A server's RAID controller holds writes in cache memory before they reach the disks. If the mains fail, that memory must stay alive until the server restarts. Server makers need a RAID controller cache battery for this: a rechargeable 3.7 V lithium-ion pack.

The pack lies in the server maker's existing holder. A loose cable ends in a five-way plug, 1.25 mm pitch: positive, thermistor, negative, clock, data. The controller charges at up to 0.5 A to 4.2 V and reads the pack's temperature. Over SMBus it reads charge and true capacity, so that it can call for a new pack. With the server open, a technician unplugs the pack and slides it out lengthwise by its plug end, without tools.

The holder bears on a band 1.5 mm long round each short end. Nothing between the bands may stand above them. At the end away from the plug, a slot takes a key 7 mm wide, 2 mm high and 0.8 mm long. Its centre is 14.5 mm off the centreline and its top 7.15 mm above the underside.

This is a mid-priced part: cost counts, but after reliability. The maker moulds plastics and assembles battery packs from bought cells. Its moulds open in one direction, without slides.

| Target | Limit |
|---|---|
| Backup, new and fully charged | 24 h at 70 mA |
| Size over the bands | 80 x 37.5 x 14.4 mm, +0/−0.3; key extra |
| Mass | 65 g at most |
| Current | 1 A continuous in 45 °C air |
| Short circuit | still limited after one protective device fails |
| Plug pushed home | 50 N |
| Thumb on a wide face | 100 N |
| Drop | 1 m; cell stays held, case stays shut |
| Standards | enclosure UL 94 V-0; transport UN 38.3 |
| Volume | 200,000 a year |

The designer's answer:

## What 24 hours asks of a 14.4 mm slab

The memory needs 70 mA x 24 h = 1,680 mAh. A cell loses capacity with age, so I want a tenth more at least. The holder fixes the outline, and the height is the tight dimension. The body must sit below the end bands to make room for a label. I set it 0.3 mm down on the wide faces and 0.25 mm at the sides. The height has no plus, so I aim at 14.25 mm. With 1.0 mm walls, 14.25 − 0.6 − 2.0 = 11.65 mm is left inside.

The 103450 prismatic cell is 50 x 33.8 x 10.5 mm at its largest and holds 1,890 mAh. It gives 1,890 / 70 = 27 h and leaves 1.15 mm of height for mounting and swelling.

| Choice | Taken | Rejected, and why |
|---|---|---|
| Cell | prismatic, aluminium can | Two 14 mm round cells leave about 0.1 mm above and below for wall and label. A pouch has soft ends, which can't bear on stops in a drop. |
| Board | flat, beyond the cell's cap | On top of the cell there is 1.15 mm for board, parts and swelling. Upright across the end it has about 400 mm²; flat it has 750. |
| Case | moulded plastic | Cast aluminium 1 mm thick weighs about 23 g against 12 g. The pack reaches 66 g, with a conductor round a live can. |
| Closing | ultrasonic weld | Screws have only 34.7 − 33.8 = 0.9 mm beside the cell. Hooks need undercuts and can be prised open. |

## Letting the cell swell while holding it in a drop

The cell's faces bulge most in the middle, so only their rims are held. A frame of double-sided foam tape, 0.5 mm thick, lies below. A 0.9 mm foam frame above is squeezed into 0.65 mm, or by 28%. Both are 42 x 29 mm with a 34 x 21 mm opening. The free height is 1.15 mm, 11% of the cell's thickness.

In a 1 m drop the 38.5 g cell carries 0.38 J. If it stops in about 1 mm, the peak is 2 x 0.38 J / 0.001 m, or about 750 N. Four ribs in each case half meet the can's base on about 10 mm² in all, which at 60 MPa carries 600 N. The tape has 504 mm², which at 0.5 MPa adds 250 N. A cross rib in each half stops the cap end, with 0.25 mm of play.

## A current path with two separate guards

The can is positive and the button on its cap negative. The button faces the board, so the negative lead is one short angle. The positive lead runs from the can's base along the cell's side.

The board carries the electronic cut-off and the gauge, whose parts are not drawn. If the electronics fail, a PTC strap fuse between can and lead still limits the current. It lies in the 2.2 mm between the can's base and the end wall. Film under the long lead stops it from bridging the fuse to the can. A holed sheet insulates the cap, and a thermistor is glued to it.

Both leads are nickel-silver strip, 3 x 0.15 mm. It spot-welds more easily than copper and also takes solder. At 1 A it carries 1 / 0.45 = 2.2 A/mm². Two ribs guide the cell's side, so the long lead stays about 0.2 mm from the cover's tongue.

## Keeping the plug's push off the leads and the cell

The socket sits on a nose of the board, 0.1 to 0.2 mm behind the end wall. Two 2.5 mm pegs of the base pass through the board and are heat-staked into 4.2 mm heads. One hole is round and the other a slot, for scatter in the pegs' pitch. At 50 N the pegs see 50 / (2 x 4.9 mm²) = 5 MPa. The socket's two solder tabs see 50 / (2 x 3 mm²) = 8 MPa. Posts in the cover end 0.2 mm above the board and stop it from lifting.

## A case that needs no slides

The halves meet near mid-height. The board's top is at 3.6 mm and the socket is 3.4 mm high, so it ends at 7.0 mm, just under the base's rim at 7.15 mm. The window is therefore a notch open to the rim, and the key also ends at the rim. Both leave a one-way tool. The key fixes the base's rim, so the height's lower aim makes only the cover shallower, by 0.15 mm.

Over the board no cell backs a thumb, so the wall there is 1.7 mm. I treat the bay as a strip 23.7 mm wide with ends held 34.5 mm apart. Then 100 N gives 100 x 34.5 / 8 / 11.4 mm³ = 38 MPa. A 1.0 mm wall would see 109 MPa, more than PC-ABS bears.

The cover's 0.5 mm tongue enters a 0.65 mm step in the base. A 0.3 mm ridge on the step melts into the 0.15 mm play. The rims stay 0.1 mm apart, so the weld closes on the tongue and not on the thin outer wall. The joint is broken across the socket. The slit there, up to 0.4 mm wide, lets gas out if the cell vents.

## Pieces and how they are made

At 200,000 a year, moulds and progressive dies pay for themselves.

| Piece | Material | Process, and what it asks |
|---|---|---|
| Base, cover | PC-ABS V0 | injection moulding; 1° draft on the walls, 0.5° on the bands, thin ribs |
| Positive and negative leads | nickel silver | progressive stamping; 0.3 mm inside bends, rounded tips |
| Wrap label, serial sticker | PET, 0.1 mm | printing and die-cutting; rounded long edges on the case |
| Side insulator | PET, 0.15 mm | die-cutting; folded cold round the can |
| Cover tape | PET, 0.1 mm | die-cutting; folded over the fuse |
| Cap insulator | V0 polycarbonate, 0.25 mm | die-cutting; holes for button and vent |
| Cell tape, foam pad | foam | die-cutting; 4 mm webs |
| Board | FR4, 1 mm | etching and reflow; bare board round the pegs |

The cell, the PTC fuse (1.75 A hold), the 10k thermistor and the five-way socket are bought.

## Building from the core outwards

1. Solder the socket to the board; program and test it.
2. Stick the insulators to the cell.
3. Weld the fuse to the long lead and the can, and the short lead to the button. Glue on the thermistor and tape over the fuse.
4. Solder leads and thermistor to the board.
5. Lay the tape in the base, lower the core onto tape and pegs, and stake the pegs.
6. Stick the foam in the cover, fit the cover and weld it down by 0.3 mm.
7. Test, wrap the label and add the sticker.

## Check against the brief

| Target | Verdict |
|---|---|
| Backup 24 h | met when new: 27 h |
| Size over the bands | met as drawn: 79.9 x 37.4 x 14.25 mm. The height has 0.15 mm either way for moulding and weld scatter. The bands have 0.5° of draft, which takes 0.125 mm off length and width at top and bottom; 1° would take 0.25 mm and leave 0.05 mm, and an 80 mm moulding scatters by more. Length and width have 0.1 mm upward and 0.3 − 0.1 − 0.125 = 0.075 mm downward, which trial mouldings must show to be enough. The key is met as drawn, 7 x 2 x 0.8 mm, 14.5 mm off centre with its top at 7.15 mm; it makes the pack 80.7 mm long. |
| Nothing above the bands | met as drawn: the sticker's top is 0.1 mm below; the cover's rise under the foam's push is to be tested |
| Mass 65 g | met: 55 g |
| 1 A in 45 °C air | leads met, 2.2 A/mm²: the long one's 0.05 Ω or so makes only 0.05 W, which the can spreads; socket at its full 1 A rating, with no margin, so its heating has to be measured and a higher-rated one taken if it runs too hot; fuse to be tested; cut-off met by estimate, as it trips at 1.6 A in the worst case |
| Short circuit after one failure | to be tested; two separate guards |
| Plug, 50 N | met in shear: 5 MPa in the pegs, 8 MPa in the solder, where either bears roughly 30 MPa; the plug pushes above the board, so peeling of the tabs is to be tested |
| Thumb, 100 N | not shown; about 38 MPa over the board if the wall's edges are stiff, but 76 MPa if they hinge, above the 60 MPa I count on. The edges' real stiffness must be worked out, and the wall thickened or ribbed if it falls short, before the test |
| Drop, 1 m | missed with cells of 10.25 mm or less, which can come loose; with thicker ones to be tested, about 850 N of holding against 750 N at the can's base; the hold sideways and at the cap is still to be calculated. That the case stays shut isn't shown either: the weld needs its own sum and drop tests |
| V-0, UN 38.3 | to be tested; V0 resin, but walls thin to 0.45 mm at the step |
| Charge, capacity and temperature reporting | to be tested with the firmware |
| Swap without tools | met: nothing is fastened to the holder |
| 200,000 a year | met by the processes; cost not worked out |

The weak spots are my own trade-offs:
- **Ageing.** The 24 hours hold down to 89% of capacity. At 80% the pack gives 21.6 h, so the host must act on the reported capacity.
- **Cut-off.** It senses the drop across its transistors. I estimate that with common ones, hot parts on an empty cell could trip it near 0.8 A, below the 1 A asked. I therefore take transistors of half the resistance, which raise that to 0.8 x 2 = 1.6 A; the short-circuit test has to cover their higher trip when cool.
- **Foam.** A cell of 10.25 mm or less is not squeezed, and only the tape holds it down. In a drop onto the cover the pad and cover catch it, but the tape can tear at about 250 N and leave it loose, so the pad must be thicker and softer, to press on the thinnest cell too. A 1.3 mm pad would reach a 10 mm cell, but a 10.5 mm cell would squeeze it by half. At 0.02 MPa it would then push with 504 x 0.02 = 10 N. I estimate that this lifts the cover's 1 mm wall by 0.05 mm if its edges are stiff and by 0.4 mm if they hinge, and the sticker has only 0.1 mm. The pad has to be worked out from the cell maker's thinnest cell and the foam's measured force.
- **Socket.** Its mouth is 1.05 mm behind the end face, so the window is flared to 11 mm to lead the plug in.

The model below doesn't have the new pad yet, and that holds up the release of the pack.

design.py (build123d, millimetres) builds the pieces and their assembly, and ends with product, the parts list, where each made piece names the folder of its shop programs. Its other words: joins: how the copies of a body hold; flexible: thin and springy; order: each copy with the way it comes from, and how far; set: formed after fitting; part_of: the larger machine; in_place: wound, tied or threaded where it sits; yearly: how many are made in a year; spec: the ratings, loads, sizes and flows of such a product; tools: tool points with their payload.

FILE: design.py
"""RAID controller cache battery, 3.7 V, 7 Wh: one prismatic cell and its board in a welded case."""
from math import radians, tan

from build123d import *


# Case
LENGTH, WIDTH, HEIGHT = 79.9, 37.4, 14.25  # over the lips, as welded; aims within 80 x 37.5 x 14.4, +0/-0.3
LIP, PROUD, LIP_R, LIP_EDGE_R = 1.5, 0.3, 0.7, 0.4
SIDE_PROUD, LIP_DRAFT = 0.25, 0.5  # no sticker at the sides; less draft keeps the lips in tolerance
EDGE_R = 2
DRAFT, RIB_DRAFT = 1, 0.5
SEAM = 0.1  # stays between the rims, so that the weld closes on the tongue and not on the thin outer wall
LUG_OUT, LUG_W, LUG_H, LUG_Y = 0.8, 7, 2, -14.5
FLOOR, WALL, END_WALL = 1, 1.1, 1.25
BAY_FLOOR = 1.7  # over and under the board, where no cell backs a thumb's push
CORNER_R, FLOOR_R, ROOT_R = 1, 0.8, 0.3  # inside the case
STEP_W, STEP_H, STEP_PLAY = 0.65, 0.7, 0.15  # step joint; its play takes the melt
STEP_BREAK = 16.5  # no joint across the socket
RIDGE_W, RIDGE_H, RIDGE_ANGLE = 0.4, 0.3, 60  # energy director on the step; the weld melts all of it
RIB, RIB_H, PLAY = 1, 1.8, 0.25  # cross rib at the cell's cap
STOP_YS, STOP_H = (12, 14.5), 2.6  # ribs at the cell's base
GUIDE_PITCH, GUIDE_PLAY = 30, 0.1  # ribs at the cell's side
SEAT_XS, SEAT_H = (23, 34.5), 0.6  # ribs under the board
PEG_D, PEG_TIP, PEG_Y = 2.5, 2.3, 11.5  # as moulded
HEAD_D, HEAD_H = 4.2, 1.2  # as staked
STAKE_ROOM = 7  # bare board round each peg, for a hot tip 6 across
POST_L, POST_T, POST_Y, POST_GAP = 3.5, 1.1, 15, 0.2
WINDOW_W, WINDOW_SILL, WINDOW_DRAFT = 8.8, 0.1, 3  # just passes the plug; the sill lies below the board's top
FLARE_W, FLARE_DEPTH = 11, 0.4  # leads the plug in, and lets a fingernail reach its flange
NICHE_W, NICHE_WALL = 14.5, 0.85  # inside the end wall, for the board's nose

# Films
LABEL_L, LABEL_T = 76.5, 0.1
LABEL_GAP = 1  # between its ends on the underside
STICKER_L, STICKER_W, STICKER_R, STICKER_T = 26.5, 14.5, 1.5, 0.1
STICKER_X, STICKER_Y = -22, -7.5
PAD_L, PAD_W, PAD_R, PAD_RIM = 42, 29, 2, 4  # cell tape and foam pad
TAPE_T, FOAM_T = 0.5, 0.9
FILM_T, FILM_W, FILM_END, FILM_OVER = 0.15, 6, 4.5, 1  # side insulator
SHEET_L, SHEET_W, SHEET_T, SHEET_HOLE = 33, 10.5, 0.25, 4.4  # cap insulator
WRAP_W, WRAP_T, WRAP_LEG, WRAP_R = 22, 0.1, 3, 0.5  # cover tape

# Cell and leads
CELL_L, CELL_W, CELL_T = 50, 33.8, 10.5  # prismatic size 103450 at its largest
CELL_R, CAN_R = 2, 0.6
CELL_X, CELL_Y = -36.5, 0.15  # cell, insulator and long lead are centred together
BUTTON_D, BUTTON_H, VENT_Y = 4, 0.6, 9
LAND_L, LAND_W, LAND_Y = 6, 4, 8  # nickel land on the can's base
PTC_L, PTC_W, PTC_T, PTC_TAB = 8, 3.6, 0.8, 6
LEAD_W, LEAD_T, LEAD_R, LEAD_TIP_R, LEAD_LAP = 3, 0.15, 0.3, 0.5, 4
FOOT_X, FOOT_L = 17.8, 4.5  # where the leads lie on the board

# Board
BOARD_L, BOARD_W, BOARD_T, BOARD_R = 22.5, 33.4, 1, 1.5
BOARD_X, BOARD_HOLE, BOARD_SLOT = 26.5, 2.6, 3  # the slot takes up the scatter of the pegs' pitch
NOSE_X, NOSE_W, NOSE_R = 38.8, 13.6, 0.5  # the board's nose carries the socket up to the window
MOUTH_X = 38.9  # the socket's face shuts the window
SOCKET_L, SOCKET_W, SOCKET_H = 4.2, 8, 3.4  # 1.25 mm wire-to-board header, side entry
SOCKET_WAYS, SOCKET_PITCH = 5, 1.25
NTC_W, NTC_T, NTC_Y, NTC_R = 3.6, 0.5, -7, 1  # film thermistor
NTC_LEG, NTC_PITCH = 0.5, 1.8

RIM_Z = 7.15  # the base's rim, and the top of the key
COVER_RIM = HEIGHT - SEAM - RIM_Z  # the cover is a little shallower
FLOOR_Z, BAY_Z = PROUD + FLOOR, PROUD + BAY_FLOOR
BODY_W, BODY_H = WIDTH - 2 * SIDE_PROUD, HEIGHT - 2 * PROUD
ROOM_L, ROOM_W = LENGTH - 2 * END_WALL, BODY_W - 2 * WALL
CELL_Z = FLOOR_Z + TAPE_T + CELL_T / 2
TONGUE_W = STEP_W - STEP_PLAY
CELL_MID, CAP_X = CELL_X + CELL_L / 2, CELL_X + CELL_L
RIB_X = CAP_X + SHEET_T + PLAY + RIB / 2
BOARD_Z = BAY_Z + SEAT_H
BOARD_TOP = BOARD_Z + BOARD_T
DROP = CELL_Z - BOARD_TOP
PEGS = [(SEAT_XS[1], side * PEG_Y) for side in (-1, 1)]
LEAD_Y = -CELL_W / 2 - FILM_T
STACK = FILM_T + PTC_T
UPRIGHT = (Align.CENTER, Align.CENTER, Align.MIN)

# Inside faces of the bent strips
LABEL_PATH = [(-LABEL_GAP / 2, 0), (-BODY_W / 2, 0), (-BODY_W / 2, BODY_H),
              (BODY_W / 2, BODY_H), (BODY_W / 2, 0), (LABEL_GAP / 2, 0)]
FILM_PATH = [(CELL_L + FILM_OVER, -CELL_W / 2), (0, -CELL_W / 2), (0, FILM_END)]
WRAP_PATH = [(WRAP_LEG, -CELL_T / 2), (-STACK - LEAD_T, -CELL_T / 2),
             (-STACK - LEAD_T, CELL_T / 2), (WRAP_LEG, CELL_T / 2)]
PLUS_PATH = [(FOOT_X - CELL_X + LEAD_W / 2, LEAD_Y), (-STACK, LEAD_Y), (-STACK, LEAD_LAP - PTC_L / 2 - PTC_TAB)]
PLUS_FOOT_PATH = [(LEAD_Y + FOOT_L, LEAD_T - DROP), (LEAD_Y, LEAD_T - DROP), (LEAD_Y, 0)]
MINUS_PATH = [(FOOT_X - CAP_X - BUTTON_H + LEAD_W / 2, LEAD_T - DROP), (LEAD_T, LEAD_T - DROP), (LEAD_T, BUTTON_D / 2)]
NTC_PATH = [(FOOT_X - CAP_X - SHEET_T - LEAD_W / 2, LEAD_T - DROP), (LEAD_T, LEAD_T - DROP), (LEAD_T, NTC_W / 2)]


def bent(path, radius, thickness):
    """Section of a strip whose inside face follows the path."""
    with BuildSketch() as section:
        with BuildLine():
            FilletPolyline(*path, radius=radius)
            offset(amount=thickness, side=Side.LEFT)
        make_face()
    return section.sketch


def sunk(outline, depth, draft=DRAFT):
    """The outline, taken down from the rim with draft."""
    with BuildPart() as prism:
        extrude(outline.sketch, amount=depth, taper=draft)
        mirror(about=Plane.XY.offset(RIM_Z / 2), mode=Mode.REPLACE)
    return prism.part


def half_form():
    """Solid outer form of a case half: round long edges between two lips."""
    with BuildPart() as lip:
        with BuildSketch(mode=Mode.PRIVATE) as outline:
            with Locations(((LENGTH - LIP) / 2, 0)):
                Rectangle(LIP, WIDTH)
        add(sunk(outline, RIM_Z, LIP_DRAFT))
        fillet(lip.edges().filter_by(Axis.X).group_by(Axis.Z)[0], LIP_R)
        fillet(lip.faces().sort_by(Axis.X)[-1].edges().sort_by(Axis.Z)[:-1], LIP_EDGE_R)
        mirror(about=Plane.YZ)
    with BuildPart() as form:
        with BuildSketch(mode=Mode.PRIVATE) as outline:
            Rectangle(LENGTH - LIP, BODY_W)
        add(sunk(outline, RIM_Z - PROUD))
        fillet(form.edges().filter_by(Axis.X).group_by(Axis.Z)[0], EDGE_R)
        add(lip.part)
    return form.part


def base_form():
    """The half form with its corner lug, a key for the server's holder."""
    with BuildPart() as form:
        add(half_form())
        with BuildSketch(mode=Mode.PRIVATE) as lug:
            with Locations((-LENGTH / 2, LUG_Y)):
                RectangleRounded(2 * LUG_OUT, LUG_W, LIP_EDGE_R)
        add(sunk(lug, LUG_H))
    return form.part


def chamber(floor_z, side):
    """The room on one side of the cross rib."""
    with BuildPart() as room:
        with BuildSketch(mode=Mode.PRIVATE) as outline:
            RectangleRounded(ROOM_L, ROOM_W, CORNER_R)
        add(sunk(outline, RIM_Z - floor_z))
        fillet(room.edges().group_by(Axis.Z)[0], FLOOR_R)
        split(bisect_by=Plane.YZ.offset(RIB_X), keep=side)
    return room.part


def hollow(form):
    """A case half, open upward, with the ribs that stop the cell at both ends."""
    with BuildPart() as half:
        add(form)
        add([chamber(FLOOR_Z, Keep.BOTTOM), chamber(BAY_Z, Keep.TOP)], mode=Mode.SUBTRACT)
        with BuildSketch(Plane.XY.offset(FLOOR_Z)):
            with Locations((RIB_X, 0)):
                Rectangle(RIB, ROOM_W + WALL / 2)
        extrude(amount=RIB_H, taper=DRAFT)
        fillet(half.edges(Select.NEW), ROOT_R)
        with BuildSketch(Plane.XY.offset(FLOOR_Z)):
            with Locations([(CELL_X - PLAY, side * y) for y in STOP_YS for side in (-1, 1)]):
                Rectangle(CELL_X + (LENGTH - END_WALL) / 2, RIB, align=(Align.MAX, Align.CENTER))
        extrude(amount=STOP_H, taper=DRAFT)
        fillet(half.edges(Select.NEW), ROOT_R)
    return half.part


def weld_band(inner, outer):
    """A band round the rim, measured from the wall's inside, and broken at the window."""
    with BuildSketch() as band:
        for out, mode in ((outer, Mode.ADD), (inner, Mode.SUBTRACT)):
            RectangleRounded(ROOM_L + 2 * out, ROOM_W + 2 * out, CORNER_R + out, mode=mode)
        with Locations((LENGTH / 2, 0)):
            Rectangle(4 * END_WALL, STEP_BREAK + 2 * STEP_PLAY, mode=Mode.SUBTRACT)
    return band.sketch


def tray():
    """The base without its pegs and its weld ridge."""
    with BuildPart() as base:
        add(hollow(base_form()))
        with BuildSketch(mode=Mode.PRIVATE) as step:  # takes the cover's tongue
            RectangleRounded(ROOM_L + 2 * STEP_W, ROOM_W + 2 * STEP_W, CORNER_R + STEP_W)
            with Locations((LENGTH / 2, 0)):
                Rectangle(4 * END_WALL, STEP_BREAK, mode=Mode.SUBTRACT)
        add(sunk(step, STEP_H), mode=Mode.SUBTRACT)
        with BuildSketch(Plane.XY.offset(FLOOR_Z)):  # guides keep the positive lead clear of the weld
            with Locations((CELL_MID, CELL_Y - CELL_W / 2 - GUIDE_PLAY)), GridLocations(GUIDE_PITCH, 0, 2, 1):
                Rectangle(RIB, WALL / 2, align=(Align.CENTER, Align.MAX))
        extrude(amount=STOP_H, taper=RIB_DRAFT)
        with BuildSketch(Plane.XY.offset(BAY_Z)):  # board seats
            with Locations([(x, 0) for x in SEAT_XS]):
                Rectangle(RIB, ROOM_W + WALL / 2)
            with Locations(PEGS):
                Circle(HEAD_D / 2)
        extrude(amount=SEAT_H, taper=DRAFT)
        with BuildSketch(mode=Mode.PRIVATE) as niche:
            with Locations((LENGTH / 2 - NICHE_WALL, 0)):
                RectangleRounded(2 * END_WALL, NICHE_W, ROOT_R, align=(Align.MAX, Align.CENTER))
        add(sunk(niche, RIM_Z - BAY_Z), mode=Mode.SUBTRACT)
        with BuildSketch(mode=Mode.PRIVATE) as window:
            with Locations((LENGTH / 2, 0)):
                Rectangle(4 * END_WALL, WINDOW_W)
                Polygon((-FLARE_DEPTH, -WINDOW_W / 2), (0, -FLARE_W / 2), (END_WALL, -FLARE_W / 2),
                        (END_WALL, FLARE_W / 2), (0, FLARE_W / 2), (-FLARE_DEPTH, WINDOW_W / 2), align=None)
        add(sunk(window, RIM_Z - BOARD_TOP + WINDOW_SILL, WINDOW_DRAFT), mode=Mode.SUBTRACT)
    return base.part


def make_base():
    """As staked and welded. Two pegs take the plug's push and pull, and their heads clamp the board to its seats."""
    ridge_section = RIDGE_H * (RIDGE_W - RIDGE_H * tan(radians(RIDGE_ANGLE / 2)))
    with BuildPart() as base:
        add(tray())
        with BuildSketch(Plane.XY.offset(RIM_Z - STEP_H)):  # the ridge has run into the play beside the tongue
            add(weld_band(TONGUE_W, STEP_W))
        extrude(amount=ridge_section / STEP_PLAY)
        with Locations([(x, y, BOARD_Z) for x, y in PEGS]):
            Cylinder(PEG_D / 2, BOARD_T, align=UPRIGHT)
            with Locations((0, 0, BOARD_T)):
                Cylinder(HEAD_D / 2, HEAD_H, align=UPRIGHT)
    return base.part


def make_cover():
    with BuildPart() as cover:
        add(hollow(half_form()))
        split(bisect_by=Plane.XY.offset(COVER_RIM), keep=Keep.BOTTOM)
        with BuildSketch(Plane.XY.offset(COVER_RIM)):  # tongue
            add(weld_band(0, TONGUE_W))
        extrude(amount=SEAM + STEP_H)
        with BuildSketch(Plane.XY.offset(BAY_Z)):  # posts stop the board from lifting
            with Locations([(x, side * POST_Y) for x in SEAT_XS for side in (-1, 1)]):
                SlotOverall(POST_L, POST_T)
        extrude(amount=HEIGHT - POST_GAP - BOARD_TOP - BAY_Z, taper=RIB_DRAFT)
        fillet(cover.edges(Select.LAST).group_by(Axis.Z)[0], ROOT_R)
    return cover.part


def make_wrap_label():
    with BuildPart() as label:
        with BuildSketch(Plane.YZ):
            add(bent(LABEL_PATH, EDGE_R, LABEL_T))
        extrude(amount=LABEL_L / 2, both=True)
    return label.part


def make_serial_sticker():
    with BuildPart() as sticker:
        with BuildSketch():
            RectangleRounded(STICKER_L, STICKER_W, STICKER_R)
        extrude(amount=STICKER_T)
    return sticker.part


def frame(thickness):
    """Holds the cell by its rim, and leaves the middle of its face free to swell."""
    with BuildPart() as pad:
        with BuildSketch():
            RectangleRounded(PAD_L, PAD_W, PAD_R)
            RectangleRounded(PAD_L - 2 * PAD_RIM, PAD_W - 2 * PAD_RIM, PAD_R, mode=Mode.SUBTRACT)
        extrude(amount=thickness)
    return pad.part


def make_cell_tape():
    """Double-sided foam tape under the cell."""
    return frame(TAPE_T)


def make_foam_pad():
    """Over the cell, at its free thickness."""
    return frame(FOAM_T)


def make_cell():
    """The can is positive, the button on the cap negative."""
    with BuildPart() as cell:
        with BuildSketch(Plane.YZ):
            RectangleRounded(CELL_W, CELL_T, CELL_R)
        extrude(amount=CELL_L)
        fillet(cell.faces().sort_by(Axis.X)[0].edges(), CAN_R)
        with BuildSketch(Plane.YZ):  # weld land
            with Locations((LAND_Y, 0)):
                Rectangle(LAND_L, LAND_W)
        extrude(amount=-FILM_T)
        with BuildSketch(Plane.YZ.offset(CELL_L)):
            Circle(BUTTON_D / 2)
        extrude(amount=BUTTON_H)
        with BuildSketch(Plane.YZ.offset(CELL_L)):  # vent
            with Locations((VENT_Y, 0)):
                SlotOverall(BUTTON_D, BUTTON_D / 2)
        extrude(amount=-BUTTON_H / 2, mode=Mode.SUBTRACT)
    return cell.part


def make_side_insulator():
    """Adhesive on both faces: it holds the positive lead flat, and keeps it from bridging the PTC to the can."""
    with BuildPart() as film:
        with BuildSketch():
            add(bent(FILM_PATH, CAN_R, FILM_T))
        extrude(amount=FILM_W / 2, both=True)
    return film.part


def make_cap_insulator():
    """Holes for button and vent."""
    with BuildPart() as sheet:
        with BuildSketch(Plane.YZ):
            RectangleRounded(SHEET_L, SHEET_W, CELL_R)
            with Locations((0, 0), (VENT_Y, 0)):
                Circle(SHEET_HOLE / 2, mode=Mode.SUBTRACT)
        extrude(amount=SHEET_T)
    return sheet.part


def make_cover_tape():
    with BuildPart() as tape:
        with BuildSketch(Plane.XZ):
            add(bent(WRAP_PATH, WRAP_R, WRAP_T))
        extrude(amount=WRAP_W / 2, both=True)
    return tape.part


def make_ptc():
    with BuildPart() as ptc:
        Box(PTC_T, PTC_L, PTC_W)
        for side in (-1, 1):
            with Locations((side * (PTC_T - LEAD_T) / 2, side * (PTC_L + PTC_TAB) / 2)):
                Box(LEAD_T, PTC_TAB, LEAD_W)
    return ptc.part


def make_positive_lead():
    """From the PTC round the cell's corner and along its side; a foot folds onto the board."""
    with BuildPart() as lead:
        with BuildSketch():
            add(bent(PLUS_PATH, LEAD_R, LEAD_T))
        extrude(amount=LEAD_W / 2, both=True)
        with BuildSketch(Plane.YZ.offset(FOOT_X - CELL_X)):
            add(bent(PLUS_FOOT_PATH, LEAD_R, LEAD_T))
        extrude(amount=LEAD_W / 2, both=True)
        corners = lead.edges().filter_by(lambda edge: abs(edge.length - LEAD_T) < 1e-4)
        tips = corners.filter_by(Axis.X).group_by(Axis.Y)[-1] + corners.filter_by(Axis.Z).group_by(Axis.Y)[-1]
        across = corners.filter_by(Axis.Y)
        armpit = across.sort_by_distance((FOOT_X - CELL_X - LEAD_W / 2, LEAD_Y, -LEAD_W / 2))[0]
        fillet([*tips, armpit, across.group_by(Axis.Z)[-1].sort_by(Axis.X)[-1]], LEAD_TIP_R)
    return lead.part


def make_negative_lead():
    with BuildPart() as lead:
        with BuildSketch(Plane.XZ):
            add(bent(MINUS_PATH, LEAD_R, LEAD_T))
        extrude(amount=LEAD_W / 2, both=True)
        corners = lead.edges().filter_by(lambda edge: abs(edge.length - LEAD_T) < 1e-4)
        fillet(corners.group_by(Axis.X)[-1] + corners.group_by(Axis.Z)[-1], LEAD_TIP_R)
    return lead.part


def make_board():
    with BuildPart() as board:
        with BuildSketch() as outline:
            RectangleRounded(BOARD_L, BOARD_W, BOARD_R)
            Rectangle(NOSE_X - BOARD_X, NOSE_W, align=(Align.MIN, Align.CENTER))
            fillet(outline.vertices().filter_by_position(Axis.Y, -BOARD_W / 4, BOARD_W / 4), NOSE_R)
            with Locations((SEAT_XS[1] - BOARD_X, -PEG_Y)):
                Circle(BOARD_HOLE / 2, mode=Mode.SUBTRACT)
            with Locations((SEAT_XS[1] - BOARD_X, PEG_Y)):
                SlotOverall(BOARD_SLOT, BOARD_HOLE, rotation=90, mode=Mode.SUBTRACT)
        extrude(amount=BOARD_T)
    return board.part


def make_socket():
    """Mouth at x = 0. Pins: positive, thermistor, negative, clock, data."""
    shroud, depth, pin, pin_z, tail, tab = 0.6, 3, 0.3, 1.2, 1.2, (2, 1.5, 0.25)
    behind = (Align.MAX, Align.CENTER, Align.MIN)
    with BuildPart() as socket:
        Box(SOCKET_L, SOCKET_W, SOCKET_H, align=behind)
        with Locations((0, 0, shroud / 2)):
            Box(depth, SOCKET_W - 2 * shroud, SOCKET_H - shroud * 1.5, align=behind, mode=Mode.SUBTRACT)
        with Locations((-shroud, 0, pin_z)), GridLocations(0, SOCKET_PITCH, 1, SOCKET_WAYS):
            Box(depth, pin, 2 * pin, align=behind)
        with Locations((-SOCKET_L, 0, 0)), GridLocations(0, SOCKET_PITCH, 1, SOCKET_WAYS):
            Box(tail, pin, pin, align=behind)
        with Locations((-SOCKET_L / 2, 0, tab[2] / 2)), GridLocations(0, SOCKET_W + tab[1], 1, 2):
            Box(*tab)
    return socket.part


def make_thermistor():
    """Sealed between two thin films: its head lies on the cap insulator, and only the legs on the board are bare."""
    ahead = (Align.MIN, Align.CENTER, Align.CENTER)
    with BuildPart() as ntc:
        with BuildSketch(Plane.XZ):
            add(bent(NTC_PATH, NTC_R, LEAD_T))
        extrude(amount=NTC_W / 2, both=True)
        Box(NTC_T, NTC_PITCH, NTC_PITCH, align=ahead)
        with Locations((NTC_PATH[0][0], 0, LEAD_T / 2 - DROP)), GridLocations(0, NTC_PITCH, 1, 2):
            Box(LEAD_W, NTC_LEG, LEAD_T, align=ahead)
    return ntc.part

if __name__ == "__main__":
    on_cell = Location((CELL_X, CELL_Y, CELL_Z))
    assembly = Compound(children=[
        Location((0, 0, 0)) * make_base(),  # Base-1
        Location((0, 0, HEIGHT), (180, 0, 0)) * make_cover(),  # Cover-1
        Location((0, 0, PROUD)) * make_wrap_label(),  # Wrap label-1
        Location((STICKER_X, STICKER_Y, HEIGHT - PROUD + LABEL_T)) * make_serial_sticker(),  # Serial sticker-1
        Location((CELL_MID, CELL_Y, FLOOR_Z)) * make_cell_tape(),  # Cell tape-1
        Location((CELL_MID, CELL_Y, HEIGHT - FLOOR_Z - FOAM_T)) * make_foam_pad(),  # Foam pad-1
        on_cell * make_cell(),  # Cell-1
        on_cell * make_side_insulator(),  # Side insulator-1
        on_cell * make_cover_tape(),  # Cover tape-1
        on_cell * make_positive_lead(),  # Positive lead-1
        Location((CELL_X - FILM_T - PTC_T / 2, CELL_Y, CELL_Z)) * make_ptc(),  # PTC fuse-1
        Location((CAP_X, CELL_Y, CELL_Z)) * make_cap_insulator(),  # Cap insulator-1
        Location((CAP_X + BUTTON_H, CELL_Y, CELL_Z)) * make_negative_lead(),  # Negative lead-1
        Location((CAP_X + SHEET_T, NTC_Y, CELL_Z)) * make_thermistor(),  # Thermistor-1
        Location((BOARD_X, 0, BOARD_Z)) * make_board(),  # Board-1
        Location((MOUTH_X, 0, BOARD_TOP)) * make_socket(),  # Socket-1
    ])

product = {
    "name": "RAID controller cache battery, 3.7 V, 7 Wh",
    "yearly": 200000,
    "part_of": "server RAID controller",

    "pieces": {
        "Base": {"folder": "base", "material": "PC-ABS V0", "finish": "#282a2e plastic", "set": True},
        "Cover": {"folder": "cover", "material": "PC-ABS V0", "finish": "#282a2e plastic"},
        # Label, side insulator and cover tape are folded cold onto the pack, not hot over a form
        "Wrap label": {"folder": "wrap_label", "material": "PET", "finish": "#2e3136 plastic", "flexible": True},
        "Serial sticker": {"folder": "serial_sticker", "material": "PET", "finish": "white plastic"},
        "Cell tape": {"folder": "cell_tape", "material": "foam", "finish": "grey foam"},
        "Foam pad": {"folder": "foam_pad", "material": "foam", "finish": "dark grey foam"},
        "Side insulator": {"folder": "side_insulator", "material": "PET", "finish": "#e8e4d8 plastic"},
        "Cap insulator": {"folder": "cap_insulator", "material": "PC V0", "finish": "#e8e4d8 plastic"},
        "Cover tape": {"folder": "cover_tape", "material": "PET", "finish": "#d08a1e plastic"},
        "Positive lead": {"folder": "positive_lead", "material": "nickel silver", "finish": "nickel"},
        "Negative lead": {"folder": "negative_lead", "material": "nickel silver", "finish": "nickel"},
        "Board": {"folder": "board", "material": "FR4", "finish": "green plastic"},
        "Cell": {"bought": "lithium-ion prismatic cell 103450, 3.7 V, 1890 mAh, nickel weld lands",
                 "finish": "aluminium", "grams": 38.5},
        "PTC fuse": {"bought": "PTC resettable strap fuse, 1.75 A hold, 16 V, nickel tabs", "finish": "nickel", "grams": 0.2},
        "Thermistor": {"bought": "NTC thermistor 10k, insulated film type", "finish": "#d08a1e plastic", "grams": 0.05},
        "Socket": {"bought": "wire-to-board socket, 5-way, 1.25 mm pitch, side entry, 1 A",
                   "finish": "#ece6d2 plastic", "grams": 0.15},
    },
    "joins": [
        ["Cover-1", "Base-1", "weld"],  # ultrasonic
        ["Base-1", "Board-1", "stake"],  # hot tool
        ["PTC fuse-1", "Cell-1", "weld"],  # parallel-gap spot welds
        ["Positive lead-1", "PTC fuse-1", "weld"],
        ["Negative lead-1", "Cell-1", "weld"],
        ["Positive lead-1", "Board-1", "solder"],
        ["Negative lead-1", "Board-1", "solder"],
        ["Socket-1", "Board-1", "solder"],
        ["Thermistor-1", "Board-1", "solder"],
        ["Thermistor-1", "Cap insulator-1", "glue"],
        ["Side insulator-1", "Cell-1", "glue"],  # films, tapes and foam are self-adhesive
        ["Positive lead-1", "Side insulator-1", "glue"],
        ["Cap insulator-1", "Cell-1", "glue"],
        ["Cover tape-1", "Cell-1", "glue"],
        ["Cell tape-1", "Base-1", "glue"],
        ["Cell-1", "Cell tape-1", "glue"],
        ["Foam pad-1", "Cover-1", "glue"],
        ["Wrap label-1", "Cover-1", "glue"],
        ["Wrap label-1", "Base-1", "glue"],
        ["Serial sticker-1", "Wrap label-1", "glue"],
    ],
    "order": [
        {"group": "circuit", "steps": [
            {"put": ["Board-1"]},
            {"put": ["Socket-1"], "from": [0, 0, 1], "travel": 10}]},
        {"group": "fused lead", "steps": [
            {"put": ["Positive lead-1"]},
            {"put": ["PTC fuse-1"], "from": [1, 0, 0], "travel": 10}]},
        {"group": "core", "steps": [
            {"put": ["Cell-1"]},
            {"put": ["Side insulator-1"], "from": [-1, -1, 0], "travel": 40},
            {"put": ["Cap insulator-1"], "from": [1, 0, 0], "travel": 10},
            {"put": ["@fused lead"], "path": [[-1, -1, 0], [0, -35, 0]]},
            {"put": ["Negative lead-1", "Thermistor-1"], "from": [1, 0, 0], "travel": 10},
            {"put": ["Cover tape-1"], "from": [-1, 0, 0], "travel": 10},
            {"put": ["@circuit"], "from": [1, 0, 0], "travel": 15}]},
        {"group": "lid", "steps": [
            {"put": ["Cover-1"]},
            {"put": ["Foam pad-1"], "from": [0, 0, -1], "travel": 15}]},
        {"put": ["Base-1"]},
        {"put": ["Cell tape-1"], "from": [0, 0, 1], "travel": 15},
        {"put": ["@core"], "from": [0, 0, 1], "travel": 20},  # then the pegs are staked
        {"put": ["@lid"], "from": [0, 0, 1], "travel": 20},  # then welded down by RIDGE_H
        {"put": ["Wrap label-1"], "in_place": "wound"},
        {"put": ["Serial sticker-1"], "from": [0, 0, 1], "travel": 10},
    ],
    "spec": {
        "size": [LENGTH + LUG_OUT, WIDTH, HEIGHT], "grams": 55,
        "volts": 3.7, "watts": 0.26, "run_hours": 24,  # watts: what the cache memory draws in backup
        "amps": {"Positive lead-1": 1, "Negative lead-1": 1},
        "mates": [["Socket-1", "5-way 1.25 mm wire-to-board plug"]],
        # It slides out of the server's holder by its socket end; the catch is the holder's
        "swap": {"pull": [1, 0, 0], "grip": "Cover-1", "tools": False},
        "loads": [{"on": "Socket-1", "newtons": 50, "way": [-1, 0, 0]},  # the plug, pushed home hard
                  {"on": "Cover-1", "newtons": 100, "way": [0, 0, -1], "at": [BOARD_X, 0, HEIGHT - PROUD]}],  # a thumb
    },
}
